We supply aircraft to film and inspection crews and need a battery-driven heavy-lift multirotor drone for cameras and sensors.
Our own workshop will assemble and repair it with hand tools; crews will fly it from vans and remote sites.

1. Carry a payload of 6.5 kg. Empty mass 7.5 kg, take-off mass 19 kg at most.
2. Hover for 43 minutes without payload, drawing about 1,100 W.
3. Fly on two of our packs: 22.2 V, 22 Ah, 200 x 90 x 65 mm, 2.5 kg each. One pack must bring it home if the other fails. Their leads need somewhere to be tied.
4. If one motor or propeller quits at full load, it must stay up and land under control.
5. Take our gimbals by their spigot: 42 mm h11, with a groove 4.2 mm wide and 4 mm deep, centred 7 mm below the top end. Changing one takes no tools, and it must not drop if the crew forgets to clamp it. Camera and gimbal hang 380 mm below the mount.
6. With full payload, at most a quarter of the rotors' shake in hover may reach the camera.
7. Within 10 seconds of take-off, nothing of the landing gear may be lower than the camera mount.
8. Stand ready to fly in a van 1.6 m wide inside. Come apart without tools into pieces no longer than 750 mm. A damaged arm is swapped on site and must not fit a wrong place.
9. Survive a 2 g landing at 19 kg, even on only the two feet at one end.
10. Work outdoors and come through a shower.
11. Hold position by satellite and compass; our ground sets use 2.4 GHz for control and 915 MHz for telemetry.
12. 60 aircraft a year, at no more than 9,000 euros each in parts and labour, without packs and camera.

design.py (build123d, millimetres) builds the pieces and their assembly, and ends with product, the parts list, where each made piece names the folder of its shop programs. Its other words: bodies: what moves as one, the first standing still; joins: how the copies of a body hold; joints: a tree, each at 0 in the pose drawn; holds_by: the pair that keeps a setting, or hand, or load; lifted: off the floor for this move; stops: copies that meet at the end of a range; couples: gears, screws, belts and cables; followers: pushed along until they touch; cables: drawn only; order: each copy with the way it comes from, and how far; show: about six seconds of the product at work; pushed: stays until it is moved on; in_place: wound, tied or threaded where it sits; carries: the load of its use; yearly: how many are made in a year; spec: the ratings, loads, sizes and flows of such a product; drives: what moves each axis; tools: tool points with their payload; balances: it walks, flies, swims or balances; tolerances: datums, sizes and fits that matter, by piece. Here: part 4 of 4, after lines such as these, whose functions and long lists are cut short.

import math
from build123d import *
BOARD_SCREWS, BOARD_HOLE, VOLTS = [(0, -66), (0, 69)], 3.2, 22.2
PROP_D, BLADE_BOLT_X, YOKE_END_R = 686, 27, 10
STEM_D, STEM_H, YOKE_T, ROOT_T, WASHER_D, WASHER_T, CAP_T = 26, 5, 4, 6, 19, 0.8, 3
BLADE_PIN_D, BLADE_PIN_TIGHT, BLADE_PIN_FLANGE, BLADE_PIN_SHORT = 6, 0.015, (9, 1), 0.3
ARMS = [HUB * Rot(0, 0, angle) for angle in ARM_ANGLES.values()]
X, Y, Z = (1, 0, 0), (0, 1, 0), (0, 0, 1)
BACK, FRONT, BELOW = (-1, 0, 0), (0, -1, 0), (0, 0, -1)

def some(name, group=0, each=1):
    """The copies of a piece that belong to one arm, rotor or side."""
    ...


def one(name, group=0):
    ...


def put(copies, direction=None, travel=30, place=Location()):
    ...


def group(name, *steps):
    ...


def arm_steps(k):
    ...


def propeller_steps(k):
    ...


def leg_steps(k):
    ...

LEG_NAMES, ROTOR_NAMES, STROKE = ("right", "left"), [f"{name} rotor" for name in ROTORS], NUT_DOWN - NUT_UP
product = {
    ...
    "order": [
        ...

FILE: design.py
        group("lid", put("Lid-1"), group("mast foot", put("Mast base-1"), put(some("Mast pin", 0, 2), BELOW, 15)), put("@mast foot", Z, 15), put("Telemetry antenna-1", Z, 15), put("Mast washer-1", BELOW, 15),
              put(some("Lid nut, thread lock", 0, 2), BELOW, 20), put("Mast-1", Z, 30), put("Antenna seat-1", Z, 15), put("GPS antenna-1", Z, 15), put("Lid grommet-1", Z, 15), {"put": ["Mast tie-1"], "in_place": "tied"}),
        put("@lid", Z, 30), put(some("Lid screw, nylon patch", 0, 4), Z, 20),
        group("tray", put("Tray-1"),
              *[step for k in range(4) for step in (
                  group(f"damper {k + 1}", put(one("Damper cup", k)), put(one("Damper cushion", k), Z, 45), put(one("Damper stem", k), Z, 60), put(one("Damper cushion", k + 4), Z, 25)),
                  put(f"@damper {k + 1}", BELOW, 15))],
              put(some("Cup screw, thread lock", 0, 8), Z, 20), put("Pack mat-1", Z, 15), put(some("Pack stop", 0, 2), Z, 15), put(some("Stop screw, nylon patch", 0, 4), Z, 20)),
        put("@tray", BELOW, 20), put(some("Tray screw, thread lock", 0, 4), BELOW, 20), put("Payload socket-1", BELOW, 15), {"put": some("Pack strap", 0, 2), "in_place": "tied"},
        group("payload mount", put("Payload ring-1"), put(["Lock body-1", "Lock pin-1"], Y, 20), put("Cam washer-1", FRONT, 15), put("Draw spring-1", Y, 15),
              group("catch", put("Catch lever-1"), put("Barrel nut-1", Z, 15), put("Catch grip-1", BELOW, 15), put("Grip screw, nylon patch-1", BELOW, 15)), put("@catch", FRONT, 30), put("Draw screw, nylon patch-1", Y, 35),
              put("Payload plate-1", Z, 15), put(some("Ring screw, thread lock", 0, 3), Z, 20)),
        put("@payload mount", BELOW, 20), put(some("Stem screw, thread lock", 0, 4), BELOW, 20),
        *[step for k in range(2) for step in leg_steps(k)],
        *[step for k in range(4) for step in (arm_steps(k), put(f"@arm {k + 1}", X, 65, ARMS[k]))],
        *[step for k in range(8) for step in propeller_steps(k)],
    ],
    "show": [
        {"move": {name: 720 for name in ROTOR_NAMES}, "seconds": 1.5, "steady": True},
        {"move": {**{name: 2160 for name in ROTOR_NAMES}, **{f"{name} nut": STROKE for name in LEG_NAMES}}, "seconds": 2, "steady": True},
        {"move": {name: 2880 for name in ROTOR_NAMES}, "seconds": 1, "steady": True},
        {"move": {**{name: 4320 for name in ROTOR_NAMES}, **{f"{name} nut": 0 for name in LEG_NAMES}}, "seconds": 2, "steady": True},
    ],
    "tolerances": {
        "Propeller hub": {"features": [{"at": [s * BLADE_BOLT_X, 0, STEM_H + YOKE_T / 2], "d": BLADE_PIN_D, "size": "H6"} for s in (-1, 1)]},
        "Blade pin": {"features": [{"at": [(BLADE_PIN_D + BLADE_PIN_TIGHT) / 2, 0, YOKE_T / 2], "size": [-0.005, 0.005]}]},
    },
    "spec": {"grams": 7500, "volts": VOLTS, "watts": 1100, "run_hours": 0.72, "use": "aircraft, outdoor", "rpm": 3100},
}
